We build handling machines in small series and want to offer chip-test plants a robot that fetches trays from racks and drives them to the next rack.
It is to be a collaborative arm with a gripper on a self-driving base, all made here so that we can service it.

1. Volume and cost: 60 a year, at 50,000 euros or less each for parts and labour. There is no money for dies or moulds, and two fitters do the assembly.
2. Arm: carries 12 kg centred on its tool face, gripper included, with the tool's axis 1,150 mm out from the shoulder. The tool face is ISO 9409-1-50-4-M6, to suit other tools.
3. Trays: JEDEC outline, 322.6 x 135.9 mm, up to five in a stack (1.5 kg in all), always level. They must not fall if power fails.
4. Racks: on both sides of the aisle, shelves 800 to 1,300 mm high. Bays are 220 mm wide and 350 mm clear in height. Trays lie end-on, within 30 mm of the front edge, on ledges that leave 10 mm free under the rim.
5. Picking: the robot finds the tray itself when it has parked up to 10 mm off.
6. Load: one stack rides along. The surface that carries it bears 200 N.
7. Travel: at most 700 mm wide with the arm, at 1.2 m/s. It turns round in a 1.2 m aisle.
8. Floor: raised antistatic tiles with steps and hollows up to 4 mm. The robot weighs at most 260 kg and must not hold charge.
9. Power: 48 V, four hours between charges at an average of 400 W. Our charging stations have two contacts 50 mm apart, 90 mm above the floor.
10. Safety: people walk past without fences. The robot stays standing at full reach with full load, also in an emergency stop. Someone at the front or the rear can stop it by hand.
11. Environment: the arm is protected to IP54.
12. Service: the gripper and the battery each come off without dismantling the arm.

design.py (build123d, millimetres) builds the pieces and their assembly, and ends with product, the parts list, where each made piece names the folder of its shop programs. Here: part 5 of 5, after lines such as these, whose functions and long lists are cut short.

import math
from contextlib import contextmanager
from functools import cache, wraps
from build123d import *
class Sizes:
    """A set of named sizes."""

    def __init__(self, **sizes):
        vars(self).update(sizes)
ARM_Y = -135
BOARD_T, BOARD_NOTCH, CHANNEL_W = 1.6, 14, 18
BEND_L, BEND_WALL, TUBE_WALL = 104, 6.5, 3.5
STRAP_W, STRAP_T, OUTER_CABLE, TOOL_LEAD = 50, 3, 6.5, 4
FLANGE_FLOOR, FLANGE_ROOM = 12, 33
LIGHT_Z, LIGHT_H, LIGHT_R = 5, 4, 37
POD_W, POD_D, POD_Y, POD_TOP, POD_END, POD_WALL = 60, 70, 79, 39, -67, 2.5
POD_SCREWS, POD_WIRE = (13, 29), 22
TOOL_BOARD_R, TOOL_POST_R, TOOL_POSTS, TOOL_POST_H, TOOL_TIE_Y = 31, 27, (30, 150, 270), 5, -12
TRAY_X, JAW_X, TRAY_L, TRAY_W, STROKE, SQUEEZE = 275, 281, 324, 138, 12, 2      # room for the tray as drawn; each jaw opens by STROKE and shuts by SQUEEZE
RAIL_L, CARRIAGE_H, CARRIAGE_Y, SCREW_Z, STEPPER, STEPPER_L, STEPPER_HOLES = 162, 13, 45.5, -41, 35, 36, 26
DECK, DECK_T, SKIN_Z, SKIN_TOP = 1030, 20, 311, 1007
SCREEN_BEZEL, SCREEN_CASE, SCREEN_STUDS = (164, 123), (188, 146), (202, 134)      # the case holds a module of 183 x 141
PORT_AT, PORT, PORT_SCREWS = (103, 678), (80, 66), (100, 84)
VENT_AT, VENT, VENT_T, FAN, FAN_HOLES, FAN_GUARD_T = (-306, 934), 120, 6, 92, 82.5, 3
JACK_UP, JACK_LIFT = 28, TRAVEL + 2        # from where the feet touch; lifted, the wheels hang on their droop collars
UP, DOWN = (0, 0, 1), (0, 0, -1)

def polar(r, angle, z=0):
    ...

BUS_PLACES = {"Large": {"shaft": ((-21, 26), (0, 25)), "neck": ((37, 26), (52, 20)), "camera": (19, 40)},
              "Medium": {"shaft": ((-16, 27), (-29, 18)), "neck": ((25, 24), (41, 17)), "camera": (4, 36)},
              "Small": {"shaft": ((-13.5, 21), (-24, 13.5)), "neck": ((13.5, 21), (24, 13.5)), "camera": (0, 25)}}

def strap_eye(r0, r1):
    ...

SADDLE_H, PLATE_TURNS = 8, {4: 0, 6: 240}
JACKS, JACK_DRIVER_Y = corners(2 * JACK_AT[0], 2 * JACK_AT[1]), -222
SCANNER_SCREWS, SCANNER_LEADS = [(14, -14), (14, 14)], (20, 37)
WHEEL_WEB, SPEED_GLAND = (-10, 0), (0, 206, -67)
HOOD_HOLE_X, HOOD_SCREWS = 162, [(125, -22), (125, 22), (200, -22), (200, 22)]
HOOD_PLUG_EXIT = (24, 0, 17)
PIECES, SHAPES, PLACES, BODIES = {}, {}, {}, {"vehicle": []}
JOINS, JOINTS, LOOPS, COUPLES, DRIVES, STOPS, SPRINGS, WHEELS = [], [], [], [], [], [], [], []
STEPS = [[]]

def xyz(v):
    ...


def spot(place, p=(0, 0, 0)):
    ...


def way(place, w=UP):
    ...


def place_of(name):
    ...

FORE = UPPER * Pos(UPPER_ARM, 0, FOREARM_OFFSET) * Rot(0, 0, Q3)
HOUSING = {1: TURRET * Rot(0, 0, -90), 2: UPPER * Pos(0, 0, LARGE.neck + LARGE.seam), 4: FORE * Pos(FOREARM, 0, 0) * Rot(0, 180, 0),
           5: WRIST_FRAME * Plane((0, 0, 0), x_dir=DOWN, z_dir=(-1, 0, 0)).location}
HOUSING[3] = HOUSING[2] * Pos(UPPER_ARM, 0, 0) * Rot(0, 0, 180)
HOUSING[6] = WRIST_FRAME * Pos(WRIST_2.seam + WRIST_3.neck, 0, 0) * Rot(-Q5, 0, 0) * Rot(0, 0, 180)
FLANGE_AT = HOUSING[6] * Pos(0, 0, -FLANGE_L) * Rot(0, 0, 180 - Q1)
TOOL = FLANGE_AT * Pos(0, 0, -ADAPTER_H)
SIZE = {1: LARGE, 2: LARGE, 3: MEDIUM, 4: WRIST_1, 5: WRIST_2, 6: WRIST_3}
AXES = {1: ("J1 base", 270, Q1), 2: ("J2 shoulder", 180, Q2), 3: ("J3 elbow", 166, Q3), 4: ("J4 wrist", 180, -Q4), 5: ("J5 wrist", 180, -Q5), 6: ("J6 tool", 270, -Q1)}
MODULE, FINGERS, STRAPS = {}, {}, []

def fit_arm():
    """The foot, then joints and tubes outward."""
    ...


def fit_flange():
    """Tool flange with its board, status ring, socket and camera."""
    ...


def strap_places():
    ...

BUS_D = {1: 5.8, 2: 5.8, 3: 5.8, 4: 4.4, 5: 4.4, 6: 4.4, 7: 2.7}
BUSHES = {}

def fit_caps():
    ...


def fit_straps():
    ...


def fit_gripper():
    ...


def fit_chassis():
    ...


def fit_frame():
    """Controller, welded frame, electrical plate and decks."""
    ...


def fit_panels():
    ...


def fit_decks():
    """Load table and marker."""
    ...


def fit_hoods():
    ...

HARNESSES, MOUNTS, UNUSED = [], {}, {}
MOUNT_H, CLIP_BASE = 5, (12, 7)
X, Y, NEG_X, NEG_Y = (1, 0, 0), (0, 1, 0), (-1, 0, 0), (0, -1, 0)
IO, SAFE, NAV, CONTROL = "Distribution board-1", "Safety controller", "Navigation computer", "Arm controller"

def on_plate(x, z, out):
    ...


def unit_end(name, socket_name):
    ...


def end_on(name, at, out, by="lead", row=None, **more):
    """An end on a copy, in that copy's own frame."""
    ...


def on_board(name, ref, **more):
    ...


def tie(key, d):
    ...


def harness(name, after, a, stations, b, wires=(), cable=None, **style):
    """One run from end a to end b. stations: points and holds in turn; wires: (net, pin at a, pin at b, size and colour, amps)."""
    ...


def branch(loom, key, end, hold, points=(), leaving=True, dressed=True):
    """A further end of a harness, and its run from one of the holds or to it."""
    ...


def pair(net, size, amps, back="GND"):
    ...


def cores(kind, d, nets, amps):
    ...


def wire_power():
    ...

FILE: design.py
def rear_stops():
    """Both channels pass through both buttons."""
    button = lambda k: end_on(f"Emergency stop button-{k}", (0, 0, -45), DOWN, "Micro-Fit 2x2", X)
    loom = harness("Rear stop buttons", "Arm plate-1", unit_end(SAFE, "rear stops"),
                   [on_plate(150, 585, 45), on_plate(182, 595, 0), (200, -200, 592), (210, -120, 520), tie("rear_stop_0", 5), tie("rear_stop_1", 5), (205, 392, 625), (150, 370, 690), tie("rear_stop_2", 5)], button(2), cover="sleeve", dressed=True)
    loom["runs"][0]["via"][-1:-1] = [[-100, 375, 680], [-165, 384, 680]]
    branch(loom, "c", button(3), "h2", [(200, 396, 625), (182, 386, 690)])
    loom["wires"] = [[f"REAR_{net}_{k}", f"{a}.{2 * k - p}", f"{b}.{2 * k - q}", f"AWG22 {colour}", 0.02] for k, colour in ((1, "brown"), (2, "blue"))
                     for net, a, p, b, q in (("TEST", "a", 1, "c", 1), ("LINK", "c", 0, "b", 1), ("STOP", "b", 0, "a", 0))]


def wire_safety():
    after = "@top cover"
    harness("Contactor coil", "Distribution board-1", unit_end(SAFE, "coil"), [on_plate(52, 565, 84)], unit_end("Contactor", "coil"),
            pair("COIL", "AWG20", 0.3, "COIL_0V") + [("MIRROR_TEST", 3, 3, "AWG20 brown", 0.02), ("MIRROR", 4, 4, "AWG20 white", 0.02)], cover="twisted")
    harness("Stop button", after, end_on("Emergency stop button-1", (0, 0, -45), DOWN), [(60, -350, 945), (190, -285, 920), tie("stop_1", 5), tie("stop_2", 5), on_plate(190, 590, 50)], unit_end(SAFE, "stop"),
            cable=cores("4x0.34 cable", 5, ("TEST_1", "STOP_1", "TEST_2", "STOP_2"), 0.02), dressed=True)
    harness("Arm stop", "Arm plate-1", unit_end(SAFE, "arm"), [(86, -280, 338), tie("arm_stop", 5.4), (80, -40, 335)], unit_end(CONTROL, "stop"),
            cable=cores("8x0.14 cable", 5.4, ["ARM_" + net for net in ("STOP_1", "STOP_2", "STILL_1", "STILL_2", "RESET", "0V", "STOWED_1", "STOWED_2")], 0.02), dressed=True)
    harness("Wheel stop", "Arm plate-1", unit_end(SAFE, "wheels"), [(150, -345, 282), (150, -392, 288), tie("wheel_stop", 5), (78, -392, 280), (32, -355, 130), (28, -358, 85)], unit_end("Wheel driver", "stop"),
            cable=cores("6x0.25 cable", 5, ["WHEELS_" + net for net in ("STOP_1", "STOP_2", "STILL", "RELEASE", "24V", "0V")], 0.8), dressed=True)
    for k, stations in ((1, [(-70, -232, 228), (0, -282, 236), (90, -284, 256), (116, -282, 310)]), (2, [(84, -222, 226), (125, -275, 248), (147, -283, 305)])):
        harness(f"Wheel speed {k}", "Arm plate-1", end_on(f"Wheel gearmotor-{k}", SPEED_GLAND, Y), stations + [tie(f"speed_{k}", 4.8)], unit_end(SAFE, f"speed {k}"),
                cable=cores("6x0.14 screened robot cable, twisted pairs", 4.8, [f"SPEED{k}_{net}" for net in ("5V", "0V", "SIN", "SIN_N", "COS", "COS_N")], 0.1))
    rear_stops()
    harness("Jack stop", "Arm plate-1", unit_end(SAFE, "jacks"), [(108, -345, 320), (85, -335, 282), (42, -312, 278)], unit_end("Jack driver", "stop"),
            cable=cores("6x0.14 cable", 5, ["JACKS_" + net for net in ("ENABLE_1", "ENABLE_2", "DOWN_1", "DOWN_2", "UP", "0V")], 0.02), dressed=True)
    harness("Safety bus", IO, unit_end(SAFE, "bus"), [on_plate(108, 572, 80)], unit_end(NAV, "safety"),
            [(f"FIELD_{net}", pin, pin, "AWG26 " + colour, 0.05) for pin, (net, colour) in enumerate((("CANH", "yellow"), ("CANL", "green"), ("0V", "black")), 1)], cover="twisted")
    ways = {1: [(-140, -380, 150), (-115, -392, 275), tie("scanner_0", 6), (-5, -386, 276), (40, -378, 274), (85, -345, 286)], 2: [(135, 372, 165), (130, 345, 265), tie("scanner_1", 6), tie("scanner_2", 6), (138, -255, 287), (142, -300, 292)]}
    for k, stations in ways.items():
        harness(f"Scanner {k}", after, end_on(f"Safety scanner-{k}", (-38, 0, SCANNER_LEADS[0]), NEG_X), stations, unit_end(SAFE, f"scanner {k}"),
                cable=cores("8x0.14 cable", 6, [f"SCANNER{k}_{net}" for net in ("24V", "OSSD1", "0V", "OSSD2", "FIELD1", "FIELD2", "FIELD3", "WARN")], 0.2), dressed=True)


def wire_panels():
    ways = {1: ([on_plate(-180, 765, 45), on_plate(-180, 800, 0)], [(-190, -165, 815), (-90, -235, 705), tie("left_lidar", 4), (110, -235, 640), on_plate(130, 588, 0)]),
            2: ([on_plate(-146, 765, 45), on_plate(-140, 800, 0), (-90, -235, 820), tie("right_panel", 5), (130, -215, 850)], [(195, -160, 800), (170, -215, 630), on_plate(165, 588, 0)])}
    for k, s, side in ((1, -1, "L"), (2, 1, "R")):
        panel = "@left panel" if s < 0 else "@right panel"
        loom = harness(f"Side panel {k}", panel, on_board(IO, f"J{5 + k}"), ways[k][0] + [{"at": [s * 175, -150, 925], "along": [0, 0.8, 0.6]}], end_on(f"Side lamp-{k}", (0, 0, -5), DOWN, "JST PH 2", X),
                       pair("AUX_24V", "AWG24", 0.05, f"LAMP_{side}"), cover="spiral")
        for name, number, first, length in (("c", 1, 3, 110), ("d", 2, 6, 100)):
            loom["ends"][name] = end_on(f"Ultrasonic sensor-{2 * k - 2 + number}", (0, 0, -20), DOWN, "JST PH 3", X, keyed="label")
            loom["runs"].append([f"h{len(loom['holds'])}", length, name])
            loom["wires"] += [[net, f"a.{first + i}", f"{name}.{i + 1}", "AWG24 " + colour, 0.03] for i, (net, colour) in enumerate((("AUX_24V", "brown"), ("GND", "blue"), (f"ECHO_{side}{number}", "black")))]
        harness(f"Side lidar {k}", panel, end_on(f"Side lidar-{k}", (0, 0, -5), DOWN), ways[k][1], unit_end(SAFE, f"lidar {k}"),
                cable=cores("4x0.14 cable", 4, [f"LIDAR{k}_{net}" for net in ("24V", "OSSD1", "0V", "OSSD2")], 0.15), dressed=True)
        harness(f"Fan {k}", "@cowl", on_board(IO, f"J{7 + k}"), [on_plate(-200, 730, 55)] if s < 0 else [on_plate(-125, 745, 65), tie("fan", 3), on_plate(120, 870, 60), on_plate(215, 850, 60)],
                end_on(f"Fan-{k}", (0, -FAN / 2, -20), NEG_Y), pair("AUX_24V", "AWG24", 0.1, f"FAN_{side}"), cover="twisted")
    for name, end, socket_name, stations in (("camera", end_on("Door camera-1", (0, 0, -20), DOWN), "camera", [(35, -368, 905), (110, -375, 810)]),
                                             ("screen", end_on("Touch screen-1", (SCREEN_CASE[0] / 2, -50, -18), X, "USB-C", Y), "screen", []),
                                             ("ports", end_on("Port plate-1", (-25, -PORT[1] / 2 - 2, -20), NEG_Y, "USB-C", X), "ports", [(100, -398, 588)])):
        harness(f"Door {name}", "@cowl", end, stations + [tie(name, 4), (205, -350, spot(place_of(MOUNTS[name]))[2] / 2 + unit_end(NAV, socket_name)["at"][2] / 2)], unit_end(NAV, socket_name),
                cable={"kind": "USB cable", "d": 4, "amps": 1.4})


def wire_data():
    can_wires = [("CANH", 1, 1, "AWG26 yellow", 0.05), ("CANL", 2, 2, "AWG26 green", 0.05), ("GND", 3, 3, "AWG26 black", 0.05)]
    harness("Jack bus", "@chassis deck", unit_end("Wheel driver", "bus out"), [(-20, -345, 95), (-10, -320, 190), (0, -295, 262)], unit_end("Jack driver", "bus"), can_wires, cover="twisted", dressed=True)
    harness("Battery bus", "@chassis deck", unit_end("Jack driver", "bus out"), [(25, -120, 275), (48, 30, 232)], unit_end("Battery", "bus"), can_wires, cover="twisted", dressed=True)
    can = harness("CAN bus", "Arm plate-1", on_board(IO, "J5"), [on_plate(-108, 640, 60), on_plate(-113, 560, 50), on_plate(-113, 470, 22), tie("can", 3), (-100, -300, 305), (-62, -345, 110)], unit_end("Wheel driver", "bus"),
                  can_wires, cover="twisted", dressed=True)
    can["ends"]["c"] = unit_end(NAV, "bus")
    can["runs"].append({"via": ["a", 100, xyz(on_plate(-100, 688, 45)), "c"], "cover": "twisted"})
    can["wires"] += [[net, a, "c" + b[1:], size, amps] for net, a, b, size, amps in can["wires"]]
    patch, coax = {"kind": "Cat6 slim patch cable", "d": 3.8}, {"kind": "coax", "d": 2.8}
    harness("Computer LAN", "Router-1", unit_end(NAV, "lan"), [on_plate(-8, 783, 20)], unit_end("Router", "computer"), cable=patch)
    for k, stations in ((1, [(-152, -372, 175), (-125, -355, 250), (-45, -325, 305), tie("scan_lan_1", 4), on_plate(-28, 450, 32), on_plate(-28, 560, 32)]),
                        (2, [(152, 376, 185), (148, 355, 268), tie("scan_0", 4), tie("scan_1", 4), tie("scan_2", 4), (125, -275, 286), (70, -292, 315), tie("scan_lan_2", 4), on_plate(58, 450, 36)])):
        harness(f"Scanner LAN {k}", "Arm plate-1", end_on(f"Safety scanner-{k}", (-38, 0, SCANNER_LEADS[1]), NEG_X), stations, unit_end(NAV, f"scanner {k}"), cable=patch, dressed=True)
    harness("Arm LAN", "Arm plate-1", unit_end("Router", "arm"), [on_plate(120, 900, 18), (120, -230, 900), tie("lan_top", 4), (120, -215, 715), (120, -70, 700), tie("lan", 4), (120, -10, 480)], unit_end(CONTROL, "lan"), cable=patch, dressed=True)
    for k, stations in ((1, [(88, -200, 935), (88, -255, 905)]), (2, [(195, -135, 945), (160, -245, 910)])):
        harness(f"Antenna {k}", "Antenna-2", end_on(f"Antenna-{k}", (0, 0, -DECK_T - 2), DOWN), stations, dict(unit_end("Router", f"antenna {k}"), fitted_in_place=True), cable=coax)
    harness("Robot stick", "@top cover", end_on("Robot stick-1", (0, 0, -14), DOWN), [(120, -355, 975), (55, -260, 910), (50, -225, 860), tie("stick_top", 5.5), (54, -210, 715), (70, -75, 700), tie("stick", 5.5), (70, -15, 480)], unit_end(CONTROL, "stick"),
            cable=cores("9x0.14 cable", 5.5, ["STICK_" + net for net in ("24V", "0V", "POWER", "MODE", "START", "STOP_RESET", "PLUS", "MINUS", "RELEASE")], 0.05), dressed=True)


# The camera sends 3 Gbit/s. At 1.5 GHz the 2.9 m of coax up to the wrist lose 2 dB a metre, the finer 1.1 m in the wrist 4 dB a metre, plugs and board
# crossings 2 dB: 12 of the 19 dB that the link bears. The plugs are MHF I LK, which lock on a U.FL socket.
ARM_COAX = {"kind": "low-loss micro coax 1.37, 50 ohm, robot torsion grade, with locking plugs", "d": 1.37}
MICRO_COAX = {"kind": "micro coax 0.81, 50 ohm, robot torsion grade, with locking plugs", "d": 0.81}
BUS_SIGNALS = ("LOGIC_48V", "GND", "CANH", "CANL", "BRAKE_48V")


def through_shaft(n):
    """From the bush in the board's centre down the cable tube."""
    return [spot(HOUSING[n], (0, 0, z)) for z in (SIZE[n].stack, SIZE[n].end)]


def through_neck(n):
    """From the bush at the board's rim past the shield into the neck."""
    j = SIZE[n]
    return [spot(HOUSING[n], p) for p in ((j.post_r + 6, 0, j.brake + 3), (j.post_r + 9, 0, j.shield + 3), (j.neck, 0, 0))]


def in_spigot(tube, d):
    """Clipped in the bore of a tube's tip."""
    place = place_of(MOUNTS[tube])
    return {"by": MOUNTS[tube], "after": "@" + tube.lower(), "at": spot(place, (0, 0, MOUNT_H + d / 2)), "along": way(place, X)}


def bus_ends(n, side, first):
    """Where a bus meets a driver board: its bush, and for drive power, signals and coax the end and the way to it. first: the bus starts here."""
    j, places = SIZE[n], BUS_PLACES[SIZE[n].name]
    at, bush, x, high = HOUSING[n] * Pos(0, 0, j.board + BOARD_T), BUSHES[n, side], j.neck_bush * (side == "neck"), 12 if n > 3 else 19
    (px, _), (sx, sy), (cx, cy) = *places[side], places["camera"]
    cx, far = cx + math.copysign(2.5, x - 1), abs(px - x)
    ways = [[(x + 0.35 * (px - x), -0.35 * far, high), (px + 1, -0.15 * far, 0.65 * high)], [((x + sx) / 2, sy / 2, high + 3)], [(x + 0.4 * (cx - x), 0.2 * cy, 0.75 * high), (cx, 0.6 * cy, 4)]]
    refs = ("J2", "J6", "J8") if first else ("J1", "J5", "J7")
    ends = [on_board(MODULE[n].board, ref, after=bush, **more) for ref, more in zip(refs, ({"out": way(at, NEG_Y)}, {}, {"exit": way(at, NEG_Y)}))]
    return Sizes(hold={"by": bush, "after": bush, "at": spot(at, (x, 0, -0.5)), "along": way(at, DOWN if first else UP)}, ends=ends,
                 ways=[[spot(at, p) for p in points][::-1 if first else 1] for points in ways])


def signal_wires(size, a, b, pins):
    colours, amps = ("orange", "black", "yellow", "green", "brown"), (0.4, 0.4, 0.05, 0.05, 1 if size == "AWG24" else 0.5)
    return [[BUS_SIGNALS[p - 1], f"{a}.{p}", f"{b}.{p}", f"{size} PTFE flex {colours[p - 1]}", amps[p - 1]] for p in pins]


def can_pair(a, b):
    return {"kind": "2xAWG28 twisted pair 120 ohm, PTFE, robot torsion grade", "d": 1.6, "from": a, "to": b,
            "cores": [[BUS_SIGNALS[p - 1], str(p), str(p), colour, 0.05] for p, colour in ((3, "yellow"), (4, "green"))]}


def arm_bus(k, after, near, stations, far, amps, supply="+48V"):
    """Fine-stranded wires, CAN pair and coax lie loose, and twist between the holds on the two sides of a joint."""
    holds = [s for s in (near.hold, *stations, far.hold) if isinstance(s, dict)]
    loom = harness(f"Arm bus {k}", after, near.ends[0], [*near.ways[0], near.hold, *stations, far.hold, *far.ways[0]], far.ends[0], pair(supply, "AWG12 PTFE flex" if k < 4 else "AWG16 PTFE flex", amps))
    for i, (a, b) in enumerate(("cd", "ef"), 1):
        branch(loom, a, near.ends[i], "h1", near.ways[i], leaving=False, dressed=i == 2)
        branch(loom, b, far.ends[i], f"h{len(holds)}", far.ways[i], dressed=i == 2)
    loom["wires"] += signal_wires("AWG24" if k < 4 else "AWG26", "c", "d", (1, 5))
    loom["cables"] = [can_pair("c", "d"), {**(ARM_COAX if k < 5 else MICRO_COAX), "from": "e", "to": "f"}]


def tool_bus():
    """Only the thin wires pass J6."""
    near, board, top = bus_ends(6, "shaft", True), "Tool board-1", FLANGE_FLOOR + TOOL_POST_H + BOARD_T
    on_flange = lambda *points: [spot(FLANGE_AT, (x, y, top + z)) for x, y, z in points]
    hold = {"tie": board, "after": board, "at": on_flange((0, TOOL_TIE_Y, BUS_D[7] / 2 + 0.2))[0], "along": way(FLANGE_AT, NEG_Y)}
    coil = on_flange(*[polar(r, 60 * k + 30, 17.5 - 0.5 * k) for k, r in enumerate((8, 15, 18, 19, 19, 19, 19, 14))], (0, 2, 8))      # round the axis, for the twist
    loom = harness("Arm bus 7", "@flange", near.ends[1], [*near.ways[1], near.hold, *through_shaft(6), *coil, hold, *on_flange((-3, -22, 7), (-8, -21, 15))], on_board(board, "J1", after=board))
    branch(loom, "c", near.ends[2], "h1", near.ways[2], leaving=False)
    branch(loom, "d", on_board(board, "J7", after=board, exit=way(FLANGE_AT, NEG_Y)), "h2", on_flange((3, -21, 3), (12, -22, 3)))
    loom["wires"], loom["cables"] = signal_wires("AWG26", "a", "b", (1, 2)), [can_pair("a", "b"), {**MICRO_COAX, "from": "c", "to": "d"}]


def wire_arm():
    """Ferrules and plugs pass the cable tubes, so a joint is changed with the harnesses left whole."""
    start, end = lambda n, side: bus_ends(n, side, True), lambda n, side: bus_ends(n, side, False)
    controller = Sizes(hold=tie("arm", BUS_D[1]), ends=[unit_end(CONTROL, name) for name in ("arm", "signals", "camera")], ways=[[(x, -10, 480)] for x in (0, -15, 15)])
    arm_bus(1, "@J1", controller, [(0, ARM_Y, DECK - 120)] + through_shaft(1)[::-1], end(1, "shaft"), 21)
    arm_bus(2, "@J2", start(1, "neck"), through_neck(1)[:-1] + through_shaft(2)[::-1], end(2, "shaft"), 21)
    arm_bus(3, "@upper tube", start(2, "neck"), through_neck(2) + [in_spigot("Upper tube", BUS_D[3])] + through_neck(3)[-2::-1], end(3, "neck"), 20)
    bend = [spot(FORE, p) for p in ((25, 0, 25), (BEND_L, 0, 0))]
    arm_bus(4, "@forearm tube", start(3, "shaft"), through_shaft(3) + bend + [in_spigot("Forearm tube", BUS_D[4])] + through_neck(4)[:1], end(4, "neck"), 10, "WRIST_48V>+48V")
    for n, amps in ((4, 6.7), (5, 3.4)):
        loop = [spot(HOUSING[n + 1], p) for p in ((46, -4, -10), (42, -20, -16), (39, -27, 0), (42, -16, 10))]      # slack in the neck, for the twist
        arm_bus(n + 1, f"@J{n + 1}", start(n, "shaft"), through_shaft(n) + loop + through_neck(n + 1)[-2::-1], end(n + 1, "neck"), amps)
    tool_bus()
    for n, j in SIZE.items():
        at, m, notch = HOUSING[n], MODULE[n], 3.2 - j.board_r
        size, amps = {"Large": ("AWG16", 15), "Medium": ("AWG16", 11), "Small": ("AWG22", 3)}[j.name]      # at the rated torque
        phases = on_board(m.board, "J3", out=way(at)) if n < 4 else on_board(m.board, "J3", fitted_in_place=True)
        high = j.board + 2.3 * j.tube_r
        harness(f"J{n} motor", m.board, end_on(m.stator, (-j.lead_r, 0, j.stack_l + j.winding), UP, row=Y),
                [spot(at, p) for p in ((-j.lead_r, 0, j.brake), (notch, -3, j.board), polar(0.78 * j.board_r, 197, high - 3), polar(0.68 * j.board_r, 222, high), polar(0.75 * j.board_r, 255, high + 3))],
                phases, [(f"PH_{phase}", pin, pin, f"{size} PTFE {colour}", amps) for pin, (phase, colour) in enumerate(zip("UVW", ("red", "white", "black")), 1)], dressed=True)
        harness(f"J{n} brake", m.board, end_on(m.brake, polar(j.brake_r, 155, j.brake_l - 3), polar(1, 155)), [spot(at, p) for p in ((notch, 4, j.board), (notch + 5, 4, j.board + 15))],
                on_board(m.board, "J4"), pair("BRAKE_48V", "AWG26 PTFE", 0.16, "BRAKE"), dressed=True)

def wire_tool():
    at, board = FLANGE_AT, "Tool board-1"
    fork = {"at": spot(at, (0, POD_Y - 8, 8)), "along": way(at, (0, 0.6, -0.8))}
    pod = harness("Camera pod", "Teach button-1", on_board(board, "J2", fitted_in_place=True), [spot(at, p) for p in ((0, 21, 33), (0, 34, POD_WIRE), (0, 52, POD_WIRE))] + [fork], end_on("Wrist camera-1", (0, 0, 39), UP, "JST GH 2", X),
                  pair("+24V", "AWG28 PTFE", 0.2), cover="twisted")
    harness("Camera coax", "Teach button-1", on_board(board, "J8", exit=way(at, Y)), [spot(at, p) for p in ((9, 10, 25), (6, 24, 26), (0, 34, POD_WIRE), (0, 54, POD_WIRE), (0, POD_Y + 20, -5), (0, POD_Y + 26, -24))],
            end_on("Wrist camera-1", (0, 12, 35.3), UP, "U.FL", X, exit=way(at, Y)), cable=MICRO_COAX)
    pod["ends"]["c"] = end_on("Teach button-1", (0, 0, -9), DOWN)
    pod["runs"].append(["h1", 46, "c"])
    pod["wires"] += [["TEACH", "a.3", "c.1", "AWG28 PTFE grey", 0.01], ["GND", "a.4", "c.2", "AWG28 PTFE black", 0.01]]
    harness("Status ring", board, end_on("Status ring-1", (-LIGHT_R, 0, 2.2), (0.7071, 0, 0.7071)), [spot(at, p) for p in ((-28, 0, 18), (-23, 0, 32))], on_board(board, "J4", fitted_in_place=True),
            pair("+24V", "AWG28 PTFE", 0.03, "RING"), dressed=True)
    nets = ("TOOL_24V", "GRIPPED", "GND", "GRIP")
    harness("Tool socket", board, end_on("Tool socket-1", (0, 0, -9), DOWN), [spot(at, (15, -9, 33))], on_board(board, "J3", fitted_in_place=True),
            [(net, pin, pin, "AWG26 PTFE " + colour, 0.1) for pin, (net, colour) in enumerate(zip(nets, ("brown", "white", "blue", "black")), 1)], dressed=True)
    motor = lambda s: end_on("Jaw motor-1", (-STEPPER / 2 - 5, 0, -STEPPER_L / 2 - s * 7), NEG_X)
    grommet = lambda name: {"by": name, "at": spot(place_of(name)), "along": way(place_of(name), DOWN)}
    inside = lambda s: [spot(TOOL, p) for p in ((135, s * 38, -32), (205, s * 16, -40))]
    plug = end_on("Tool plug-1", (14, 0, 14), X, "M8 4", fitted_in_place=True)
    harness("Tool lead", "Tool plug-1", dict(plug, on="Tool socket-1", drawn="Tool plug-1"), [spot(TOOL, p) for p in ((32, -56, -8), (42, -80, -40), (66, -88, -36))] + [grommet("Cover grommet-1")] + inside(-1), motor(-1),
            cable=cores("4x0.14 cable", 4, nets, 0.1))
    harness("Jaw supply", "@jaw drive", end_on("Gripper socket-1", (0, 0, -20), DOWN), [spot(TOOL, (78, 38, -42))] + inside(1), motor(1), pair("JAW_24V", "AWG20", 1, "JAW_0V"), cover="twisted", dressed=True)
    straps = [{"by": name, "after": name, "at": spot(place, (strap_eye(r0, r1), 0, STRAP_W / 2)), "along": way(place)} for name, (place, r0, r1, *_) in zip(STRAPS, strap_places())]
    eye = lambda name, along, high=SADDLE_H: {"tie": name, "at": spot(place_of(name), (0, 0, high + OUTER_CABLE / 2)), "along": way(place_of(name), along)}
    harness("Hood socket lead", "@cable hood", unit_end(CONTROL, "tool"), [(-110, -15, 480), tie("tool", 5), (-HOOD_HOLE_X - 10, ARM_Y + 4, DECK - DECK_T - 20)], end_on("Hood socket-1", (0, 0, -12), DOWN),
            pair("JAW_24V", "AWG20", 1, "JAW_0V"), cover="sleeve")
    plug = end_on("Hood plug-1", HOOD_PLUG_EXIT, X, "M12 4")
    # The slack for J1 lies in a loop on the deck; that for J2 rolls in a U over the neck, behind the upper tube
    round_j2 = [spot(HOUSING[2], polar(*p)) for p in ((104, 46, -112), (122, 15, -102), (98, -18, -98), (92, -58, -96), (128, -74, -92), (160, -54, -86), (148, -24, -78))]
    harness("Outer cable", "Hood plug-1", dict(plug, on="Hood socket-1", drawn="Hood plug-1"),
            [(-213, -215, 1066), (-210, -280, 1040), (-185, -340, 1034), (-120, -372, 1034), (-55, -365, 1034), (-16, -325, 1046), (-16, -272, 1072), (-42, -240, 1110), (-60, -218, 1150),
             eye("Shoulder tie mount-1", X, MOUNT_H), *round_j2, eye("Shoulder tie mount-2", X, MOUNT_H), straps[0], straps[1],
             (-165, -330, 1700), (-220, -295, 1676), (-205, -250, 1660), (-130, -190, 1720), (-40, -130, 1728), straps[2], straps[3],
             eye("Cable plate-1", NEG_X), (430, 25, 1550), (520, 10, 1560), (540, -60, 1610), (505, -130, 1642), eye("Cable plate-2", NEG_X),
             (475, -240, 1635), (500, -265, 1580), (545, -215, 1550), (548, -165, 1535)], end_on("Gripper socket-1", (0, 0, 6), UP, "M12 4"),
            cable=cores("2x0.75 robot cable", OUTER_CABLE - 0.2, ("JAW_24V", "JAW_0V"), 1))


def harnesses():
    wire_power()
    wire_safety()
    wire_panels()
    wire_data()
    wire_arm()
    wire_tool()
    return HARNESSES


# Free lengths from each end or hold to the next
FREE_LENGTHS = {
    "Battery lead": [302, 170], "Contactor link": [128], "Converter feed": [133], "Arm supply": [164, 274], "Wheel supply": [365], "Charge lead": [149, 329, 65],
    "24 V feed": [115], "Safety supply": [135, 180], "Computer supply": [85], "Router supply": [165, 110], "Wheel motor 1": [265], "Wheel encoder 1": [325],
    "Wheel motor 2": [265], "Wheel encoder 2": [325], "Contactor coil": [120], "Stop button": [308, 200, 155], "Arm stop": [148, 255], "Wheel stop": [194, 275],
    "Safety bus": [120], "Scanner 1": [238, 283], "Scanner 2": [272, 340, 313], "Side panel 1": [280, 95], "Side lidar 1": [323, 251], "Fan 1": [220],
    "Side panel 2": [265, 260, 95], "Side lidar 2": [379], "Fan 2": [260, 295], "Door camera": [250, 200], "Door screen": [55, 200], "Door ports": [115, 190],
    "CAN bus": [323, 333], "Computer LAN": [90], "Arm LAN": [202, 284, 243], "Antenna 1": [205], "Antenna 2": [270], "Robot stick": [340, 282, 232],
    "J1 motor": [135], "J1 brake": [63], "J2 motor": [135], "J2 brake": [63], "J3 motor": [110], "J3 brake": [56], "J4 motor": [83], "J4 brake": [44], "J5 motor": [83],
    "J5 brake": [44], "J6 motor": [83], "J6 brake": [44], "Camera pod": [75, 36], "Status ring": [36], "Tool socket": [31], "Tool lead": [145, 195],
    "Arm standby": [154, 284], "Jack 1": [204], "Jack 2": [197, 190, 250], "Jack 3": [204], "Jack 4": [197, 190, 250], "Jack stop": [226],
    "Jack bus": [242], "Battery bus": [283], "Scanner LAN 1": [331, 221], "Scanner LAN 2": [223, 245, 230, 216, 223], "Camera coax": [165], "Jaw supply": [213],
    "Arm bus 1": [265, 655, 65, 262, 44, 252, 53], "Arm bus 2": [65, 225, 65, 41, 44, 69, 53], "Arm bus 3": [65, 550, 61, 65, 41, 38, 69, 68],
    "Arm bus 4": [60, 690, 70, 43, 50, 26, 45, 47], "Arm bus 5": [39, 215, 43, 37, 26, 30, 47], "Arm bus 6": [39, 215, 43, 37, 26, 30, 47], "Arm bus 7": [45, 320, 35, 30, 30],
    "Hood socket lead": [275, 440], "Outer cable": [650, 500, 155, 208, 560, 167, 166, 570, 445],
    "Wheel speed 1": [380, 44], "Wheel speed 2": [265, 44], "Jack supply": [204], "Rear stop buttons": [387, 379, 252, 261, 166]}


def lay_out():
    fit_chassis()
    fit_frame()
    fit_arm()
    fit_flange()
    fit_gripper()
    fit_caps()
    fit_hoods()
    fit_straps()
    fit_panels()
    fit_decks()


def arm_at(j1, j2, j3, j5, j6):
    return {AXES[n][0]: round(turn, 1) for n, turn in enumerate((j1, j2, j3, j2 + j3, j5, j6), 1)}


STOWED = arm_at(110, -10, -5, 0, 160)      # for travel: over the load table, and no wider than the side lidars


def jacks(out):
    return {f"jack {k}": out for k in range(1, len(JACKS) + 1)}


def copies(name):
    return [place * SHAPES[name] for place in PLACES[name]]


if __name__ == "__main__":
    lay_out()
    assembly = Compound(children=[
        *copies("Floor plate"),  # Floor plate
        *copies("Cross rib"),  # Cross rib
        *copies("Long rib"),  # Long rib
        *copies("Castor seat"),  # Castor seat
        *copies("Castor plate"),  # Castor plate
        *copies("Castor fork"),  # Castor fork
        *copies("Castor wheel"),  # Castor wheel
        *copies("Cap screw M6x10, thread lock"),  # Cap screw M6x10, thread lock
        *copies("Guide rod"),  # Guide rod
        *copies("Cap screw M8x25"),  # Cap screw M8x25
        *copies("Droop collar"),  # Droop collar
        *copies("Wheel carrier"),  # Wheel carrier
        *copies("Linear bearing"),  # Linear bearing
        *copies("Wheel gearmotor"),  # Wheel gearmotor
        *copies("Gearmotor output"),  # Gearmotor output
        *copies("Cap screw M5x22"),  # Cap screw M5x22
        *copies("Drive wheel"),  # Drive wheel
        *copies("Tyre"),  # Tyre
        *copies("Cap screw M6x20"),  # Cap screw M6x20
        *copies("Wheel spring"),  # Wheel spring
        *copies("Spring guide"),  # Spring guide
        *copies("Spring plate"),  # Spring plate
        *copies("Wheel guard"),  # Wheel guard
        *copies("Button screw M5x10, thread lock"),  # Button screw M5x10, thread lock
        *copies("Parking jack"),  # Parking jack
        *copies("Jack ram"),  # Jack ram
        *copies("Button screw M5x20"),  # Button screw M5x20
        *copies("Jack foot"),  # Jack foot
        *copies("Earthing strap"),  # Earthing strap
        *copies("Battery"),  # Battery
        *copies("Cap screw M6x12, thread lock"),  # Cap screw M6x12, thread lock
        *copies("Wheel driver"),  # Wheel driver
        *copies("Cap screw M4x8, thread lock"),  # Cap screw M4x8, thread lock
        *copies("Charge block"),  # Charge block
        *copies("Charge contact"),  # Charge contact
        *copies("Contact washer"),  # Contact washer
        *copies("Compression sleeve"),  # Compression sleeve
        *copies("Washer M6"),  # Washer M6
        *copies("Cap screw M6x35"),  # Cap screw M6x35
        *copies("Scanner shelf"),  # Scanner shelf
        *copies("Safety scanner"),  # Safety scanner
        *copies("Countersunk screw M5x12"),  # Countersunk screw M5x12
        *copies("Cap screw M5x10, thread lock"),  # Cap screw M5x10, thread lock
        *copies("Pillar"),  # Pillar
        *copies("Cap screw M10x30"),  # Cap screw M10x30
        *copies("Tie mount"),  # Tie mount
        *copies("Chassis deck"),  # Chassis deck
        *copies("Jack driver"),  # Jack driver
        *copies("Arm controller"),  # Arm controller
        *copies("Sill bar"),  # Sill bar
        *copies("Front post"),  # Front post
        *copies("Middle post"),  # Middle post
        *copies("Rear post"),  # Rear post
        *copies("Top bar"),  # Top bar
        *copies("Rear bar"),  # Rear bar
        *copies("Cross tube"),  # Cross tube
        *copies("Cap screw M6x8, thread lock"),  # Cap screw M6x8, thread lock
        *copies("Electrical plate"),  # Electrical plate
        *copies("DIN rail"),  # DIN rail
        *copies("Button screw M4x6, thread lock"),  # Button screw M4x6, thread lock
        *copies("Converter"),  # Converter
        *copies("Main breaker"),  # Main breaker
        *copies("Contactor"),  # Contactor
        *copies("Safety controller"),  # Safety controller
        *copies("Navigation computer"),  # Navigation computer
        *copies("Router"),  # Router
        *copies("Spacer M3x12"),  # Spacer M3x12
        *copies("Distribution board"),  # Distribution board
        *copies("Cap screw M3x8"),  # Cap screw M3x8
        *copies("Button screw M4x10"),  # Button screw M4x10
        *copies("Arm plate"),  # Arm plate
        *copies("Top cover"),  # Top cover
        *copies("Stop shroud"),  # Stop shroud
        *copies("Emergency stop button"),  # Emergency stop button
        *copies("Stop nut"),  # Stop nut
        *copies("Stick tray"),  # Stick tray
        *copies("Robot stick"),  # Robot stick
        *copies("Cap screw M4x16"),  # Cap screw M4x16
        *copies("Cap screw M6x25"),  # Cap screw M6x25
        *copies("Stick lid"),  # Stick lid
        *copies("Antenna"),  # Antenna
        *copies("Dowel 6x16"),  # Dowel 6x16
        *copies("Foot"),  # Foot
        *copies("Large housing"),  # Large housing
        *copies("Large motor stator"),  # Large motor stator
        *copies("Large lip seal"),  # Large lip seal
        *copies("Large rotor shaft"),  # Large rotor shaft
        *copies("Large motor rotor"),  # Large motor rotor
        *copies("Bearing 6806 inner ring"),  # Bearing 6806 inner ring
        *copies("Bearing 6806 outer ring"),  # Bearing 6806 outer ring
        *copies("Large wave spring"),  # Large wave spring
        *copies("Large bearing shield"),  # Large bearing shield
        *copies("Large lead bush"),  # Large lead bush
        *copies("Spacer M3x23"),  # Spacer M3x23
        *copies("Large brake"),  # Large brake
        *copies("Large brake disc"),  # Large brake disc
        *copies("Button screw M3x20"),  # Button screw M3x20
        *copies("Large encoder hub"),  # Large encoder hub
        *copies("Bearing 6704 outer ring"),  # Bearing 6704 outer ring
        *copies("Bearing 6704 inner ring"),  # Bearing 6704 inner ring
        *copies("Large motor encoder ring"),  # Large motor encoder ring
        *copies("Large crossed roller outer ring"),  # Large crossed roller outer ring
        *copies("Large crossed roller inner ring"),  # Large crossed roller inner ring
        *copies("Large circular spline"),  # Large circular spline
        *copies("Large flexspline"),  # Large flexspline
        *copies("Large wave generator"),  # Large wave generator
        *copies("Large retaining ring"),  # Large retaining ring
        *copies("Cap screw M5x55"),  # Cap screw M5x55
        *copies("Large output hub"),  # Large output hub
        *copies("Large cable tube"),  # Large cable tube
        *copies("Large V-ring"),  # Large V-ring
        *copies("Large seam seal"),  # Large seam seal
        *copies("Dowel 4x8"),  # Dowel 4x8
        *copies("Cap screw M5x20"),  # Cap screw M5x20
        *copies("Large output encoder ring"),  # Large output encoder ring
        *copies("Large driver board"),  # Large driver board
        *copies("Spacer M3x25"),  # Spacer M3x25
        *copies("Countersunk screw M4x10, thread lock"),  # Countersunk screw M4x10, thread lock
        *copies("Silver band large"),  # Silver band large
        *copies("Upper tube"),  # Upper tube
        *copies("Cable clip 6"),  # Cable clip 6
        *copies("Black band large"),  # Black band large
        *copies("Medium housing"),  # Medium housing
        *copies("Medium motor stator"),  # Medium motor stator
        *copies("Medium lip seal"),  # Medium lip seal
        *copies("Medium rotor shaft"),  # Medium rotor shaft
        *copies("Medium motor rotor"),  # Medium motor rotor
        *copies("Bearing 6805 inner ring"),  # Bearing 6805 inner ring
        *copies("Bearing 6805 outer ring"),  # Bearing 6805 outer ring
        *copies("Medium wave spring"),  # Medium wave spring
        *copies("Medium bearing shield"),  # Medium bearing shield
        *copies("Medium lead bush"),  # Medium lead bush
        *copies("Spacer M3x20"),  # Spacer M3x20
        *copies("Medium brake"),  # Medium brake
        *copies("Medium brake disc"),  # Medium brake disc
        *copies("Button screw M3x16"),  # Button screw M3x16
        *copies("Medium encoder hub"),  # Medium encoder hub
        *copies("Bearing 6703 outer ring"),  # Bearing 6703 outer ring
        *copies("Bearing 6703 inner ring"),  # Bearing 6703 inner ring
        *copies("Medium motor encoder ring"),  # Medium motor encoder ring
        *copies("Medium crossed roller outer ring"),  # Medium crossed roller outer ring
        *copies("Medium crossed roller inner ring"),  # Medium crossed roller inner ring
        *copies("Medium circular spline"),  # Medium circular spline
        *copies("Medium flexspline"),  # Medium flexspline
        *copies("Medium wave generator"),  # Medium wave generator
        *copies("Medium retaining ring"),  # Medium retaining ring
        *copies("Cap screw M4x45"),  # Cap screw M4x45
        *copies("Medium output hub"),  # Medium output hub
        *copies("Medium cable tube"),  # Medium cable tube
        *copies("Medium V-ring"),  # Medium V-ring
        *copies("Medium seam seal"),  # Medium seam seal
        *copies("Medium output encoder ring"),  # Medium output encoder ring
        *copies("Medium driver board"),  # Medium driver board
        *copies("Black band medium"),  # Black band medium
        *copies("Elbow bend"),  # Elbow bend
        *copies("Silver band medium"),  # Silver band medium
        *copies("Forearm tube"),  # Forearm tube
        *copies("Cable clip 4"),  # Cable clip 4
        *copies("Black band forearm"),  # Black band forearm
        *copies("Wrist 1 housing"),  # Wrist 1 housing
        *copies("Small motor stator"),  # Small motor stator
        *copies("Small lip seal"),  # Small lip seal
        *copies("Small rotor shaft"),  # Small rotor shaft
        *copies("Small motor rotor"),  # Small motor rotor
        *copies("Bearing 6803 inner ring"),  # Bearing 6803 inner ring
        *copies("Bearing 6803 outer ring"),  # Bearing 6803 outer ring
        *copies("Small wave spring"),  # Small wave spring
        *copies("Small bearing shield"),  # Small bearing shield
        *copies("Small lead bush"),  # Small lead bush
        *copies("Small brake"),  # Small brake
        *copies("Small brake disc"),  # Small brake disc
        *copies("Small encoder hub"),  # Small encoder hub
        *copies("Bearing 6701 outer ring"),  # Bearing 6701 outer ring
        *copies("Bearing 6701 inner ring"),  # Bearing 6701 inner ring
        *copies("Small motor encoder ring"),  # Small motor encoder ring
        *copies("Small crossed roller outer ring"),  # Small crossed roller outer ring
        *copies("Small crossed roller inner ring"),  # Small crossed roller inner ring
        *copies("Small circular spline"),  # Small circular spline
        *copies("Small flexspline"),  # Small flexspline
        *copies("Small wave generator"),  # Small wave generator
        *copies("Small retaining ring"),  # Small retaining ring
        *copies("Small seal cup"),  # Small seal cup
        *copies("Cap screw M3x30"),  # Cap screw M3x30
        *copies("Small output hub"),  # Small output hub
        *copies("Small cable tube"),  # Small cable tube
        *copies("Small V-ring"),  # Small V-ring
        *copies("Small seam seal"),  # Small seam seal
        *copies("Cap screw M3x12"),  # Cap screw M3x12
        *copies("Small output encoder ring"),  # Small output encoder ring
        *copies("Small driver board"),  # Small driver board
        *copies("Spacer M3x41"),  # Spacer M3x41
        *copies("Countersunk screw M3x8, thread lock"),  # Countersunk screw M3x8, thread lock
        *copies("Black band small"),  # Black band small
        *copies("Wrist 2 housing"),  # Wrist 2 housing
        *copies("Silver band small"),  # Silver band small
        *copies("Wrist 3 housing"),  # Wrist 3 housing
        *copies("Spacer M3x29"),  # Spacer M3x29
        *copies("Tool flange"),  # Tool flange
        *copies("Status ring"),  # Status ring
        *copies("Tool socket"),  # Tool socket
        *copies("Board sleeve"),  # Board sleeve
        *copies("Tool board"),  # Tool board
        *copies("Flange grommet"),  # Flange grommet
        *copies("Camera pod"),  # Camera pod
        *copies("Insert M3"),  # Insert M3
        *copies("Cap screw M3x16"),  # Cap screw M3x16
        *copies("Teach button"),  # Teach button
        *copies("Lens plate"),  # Lens plate
        *copies("Wrist camera"),  # Wrist camera
        *copies("Button screw M3x8"),  # Button screw M3x8
        *copies("Gripper beam"),  # Gripper beam
        *copies("Gripper socket"),  # Gripper socket
        *copies("Panel nut"),  # Panel nut
        *copies("Tool adapter"),  # Tool adapter
        *copies("Dowel 6x28"),  # Dowel 6x28
        *copies("Dowel 8x24"),  # Dowel 8x24
        *copies("Jaw rail"),  # Jaw rail
        *copies("Jaw carriage"),  # Jaw carriage
        *copies("Stepper bracket"),  # Stepper bracket
        *copies("Jaw motor"),  # Jaw motor
        *copies("Lead screw"),  # Lead screw
        *copies("Button screw M3x12"),  # Button screw M3x12
        *copies("Jaw"),  # Jaw
        *copies("Lead nut"),  # Lead nut
        *copies("Finger rod"),  # Finger rod
        *copies("Cap screw M3x35"),  # Cap screw M3x35
        *copies("Back finger"),  # Back finger
        *copies("Cap screw M4x12"),  # Cap screw M4x12
        *copies("Cap screw M5x16"),  # Cap screw M5x16
        *copies("Gripper cover"),  # Gripper cover
        *copies("Cover grommet"),  # Cover grommet
        *copies("Cross block"),  # Cross block
        *copies("Set screw M4x5, thread lock"),  # Set screw M4x5, thread lock
        *copies("Cap screw M4x20"),  # Cap screw M4x20
        *copies("Finger claw"),  # Finger claw
        *copies("Finger pin"),  # Finger pin
        *copies("Finger toe"),  # Finger toe
        *copies("Tool plug"),  # Tool plug
        *copies("Wire bush 12x6"),  # Wire bush 12x6
        *copies("Large cap gasket"),  # Large cap gasket
        *copies("Large cap"),  # Large cap
        *copies("Wire bush 12x4"),  # Wire bush 12x4
        *copies("Medium cap gasket"),  # Medium cap gasket
        *copies("Medium cap"),  # Medium cap
        *copies("Wire bush 9x4"),  # Wire bush 9x4
        *copies("Small cap gasket"),  # Small cap gasket
        *copies("Small cap"),  # Small cap
        *copies("Cable plate"),  # Cable plate
        *copies("Cap screw M3x18"),  # Cap screw M3x18
        *copies("Wire bush 9x3"),  # Wire bush 9x3
        *copies("Cable hood"),  # Cable hood
        *copies("Deck hood"),  # Deck hood
        *copies("Hood socket"),  # Hood socket
        *copies("Hood plug"),  # Hood plug
        *copies("Latch keys"),  # Latch keys
        *copies("Wrist tie mount"),  # Wrist tie mount
        *copies("Shoulder tie mount"),  # Shoulder tie mount
        *copies("Cable strap 123"),  # Cable strap 123
        *copies("Cable strap 113"),  # Cable strap 113
        *copies("Cable strap 84"),  # Cable strap 84
        *copies("Cable strap 81"),  # Cable strap 81
        *copies("Side panel"),  # Side panel
        *copies("Panel hook"),  # Panel hook
        *copies("Side lamp"),  # Side lamp
        *copies("Button screw M3x6"),  # Button screw M3x6
        *copies("Ultrasonic sensor"),  # Ultrasonic sensor
        *copies("Side lidar"),  # Side lidar
        *copies("Lidar guard"),  # Lidar guard
        *copies("Lock nut M3"),  # Lock nut M3
        *copies("Latch housing"),  # Latch housing
        *copies("Latch handle"),  # Latch handle
        *copies("Latch clamp"),  # Latch clamp
        *copies("Button screw M4x8, thread lock"),  # Button screw M4x8, thread lock
        *copies("Latch cam"),  # Latch cam
        *copies("Button screw M6x10, thread lock"),  # Button screw M6x10, thread lock
        *copies("Cowl"),  # Cowl
        *copies("Door strike"),  # Door strike
        *copies("Door"),  # Door
        *copies("Hinge leaf"),  # Hinge leaf
        *copies("Hinge knuckle"),  # Hinge knuckle
        *copies("Stud M3x10"),  # Stud M3x10
        *copies("Touch screen"),  # Touch screen
        *copies("Port plate"),  # Port plate
        *copies("Door camera"),  # Door camera
        *copies("Stay bracket"),  # Stay bracket
        *copies("Stay bar"),  # Stay bar
        *copies("Stay post"),  # Stay post
        *copies("Vent grille"),  # Vent grille
        *copies("Fan"),  # Fan
        *copies("Finger guard"),  # Finger guard
        *copies("Cap screw M4x35"),  # Cap screw M4x35
        *copies("Back panel"),  # Back panel
        *copies("Rear wrap"),  # Rear wrap
        *copies("Front lower skirt"),  # Front lower skirt
        *copies("Upper skirt"),  # Upper skirt
        *copies("Rear lower skirt"),  # Rear lower skirt
        *copies("Rear deck"),  # Rear deck
        *copies("Table leg"),  # Table leg
        *copies("Countersunk screw M5x16, thread lock"),  # Countersunk screw M5x16, thread lock
        *copies("Spacer M6x90"),  # Spacer M6x90
        *copies("Load table"),  # Load table
        *copies("Tray pad"),  # Tray pad
        *copies("Tray pin"),  # Tray pin
        *copies("Short tray pin"),  # Short tray pin
        *copies("Nest pin"),  # Nest pin
        *copies("Button screw M4x12"),  # Button screw M4x12
        *copies("Marker plate"),  # Marker plate
        *copies("Landmark"),  # Landmark
    ])
    product = {
        "name": "Mobile manipulator: six-axis cobot arm with tray gripper on an autonomous mobile robot",
        "yearly": 60,
        "pieces": PIECES, "bodies": BODIES, "joins": JOINS, "joints": JOINTS, "stops": STOPS, "loops": LOOPS, "couples": COUPLES, "springs": SPRINGS, "drives": DRIVES,
        "tools": [{"on": "Tool flange-1", "at": spot(FLANGE_AT), "payload_kg": 12}],      # the arm's rating; the gripper's own mass is part of it
        "rolls": {"along": [0, -1, 0], "wheels": WHEELS},
        "carries": [{"on": ["Load table-1"], "newtons": 200}],
        "harnesses": harnesses(),
        "order": STEPS[0],
        "show": [{"move": {**jacks(JACK_LIFT), "far jaw": STROKE}, "seconds": 1.5},
                 {"move": {"far jaw": -SQUEEZE / 2}, "seconds": 0.9},
                 {"move": arm_at(0, 4.1, 10.2, 0, 0), "seconds": 0.5},
                 {"move": arm_at(58.5, 6.7, -6.3, 0, 121.5), "seconds": 1.5},
                 {"move": arm_at(58.5, -10.2, -19, 0, 121.5), "seconds": 0.5},
                 {"move": arm_at(58.5, -21.1, -22.2, 0, 121.5), "seconds": 0.5},
                 {"move": {"far jaw": STROKE}, "seconds": 0.9},
                 {"move": arm_at(57.4, -21.5, -21.7, 0, 122.6), "seconds": 0.3},
                 {"move": arm_at(57.4, 6, -5.9, 0, 122.6), "seconds": 0.6},
                 {"move": arm_at(-20, 10, 20, 40, 0), "seconds": 1.7},
                 {"move": {**STOWED, "far jaw": 0}, "seconds": 2.4},
                 {"move": jacks(-8), "seconds": 2.5},
                 {"move": {"roll": 400}, "seconds": 1.2}],
        "spec": {"grams": 210000, "volts": 48, "watts": 400, "run_hours": 4, "mates": [["Tool flange-1", "PCD 50"]]},
    }
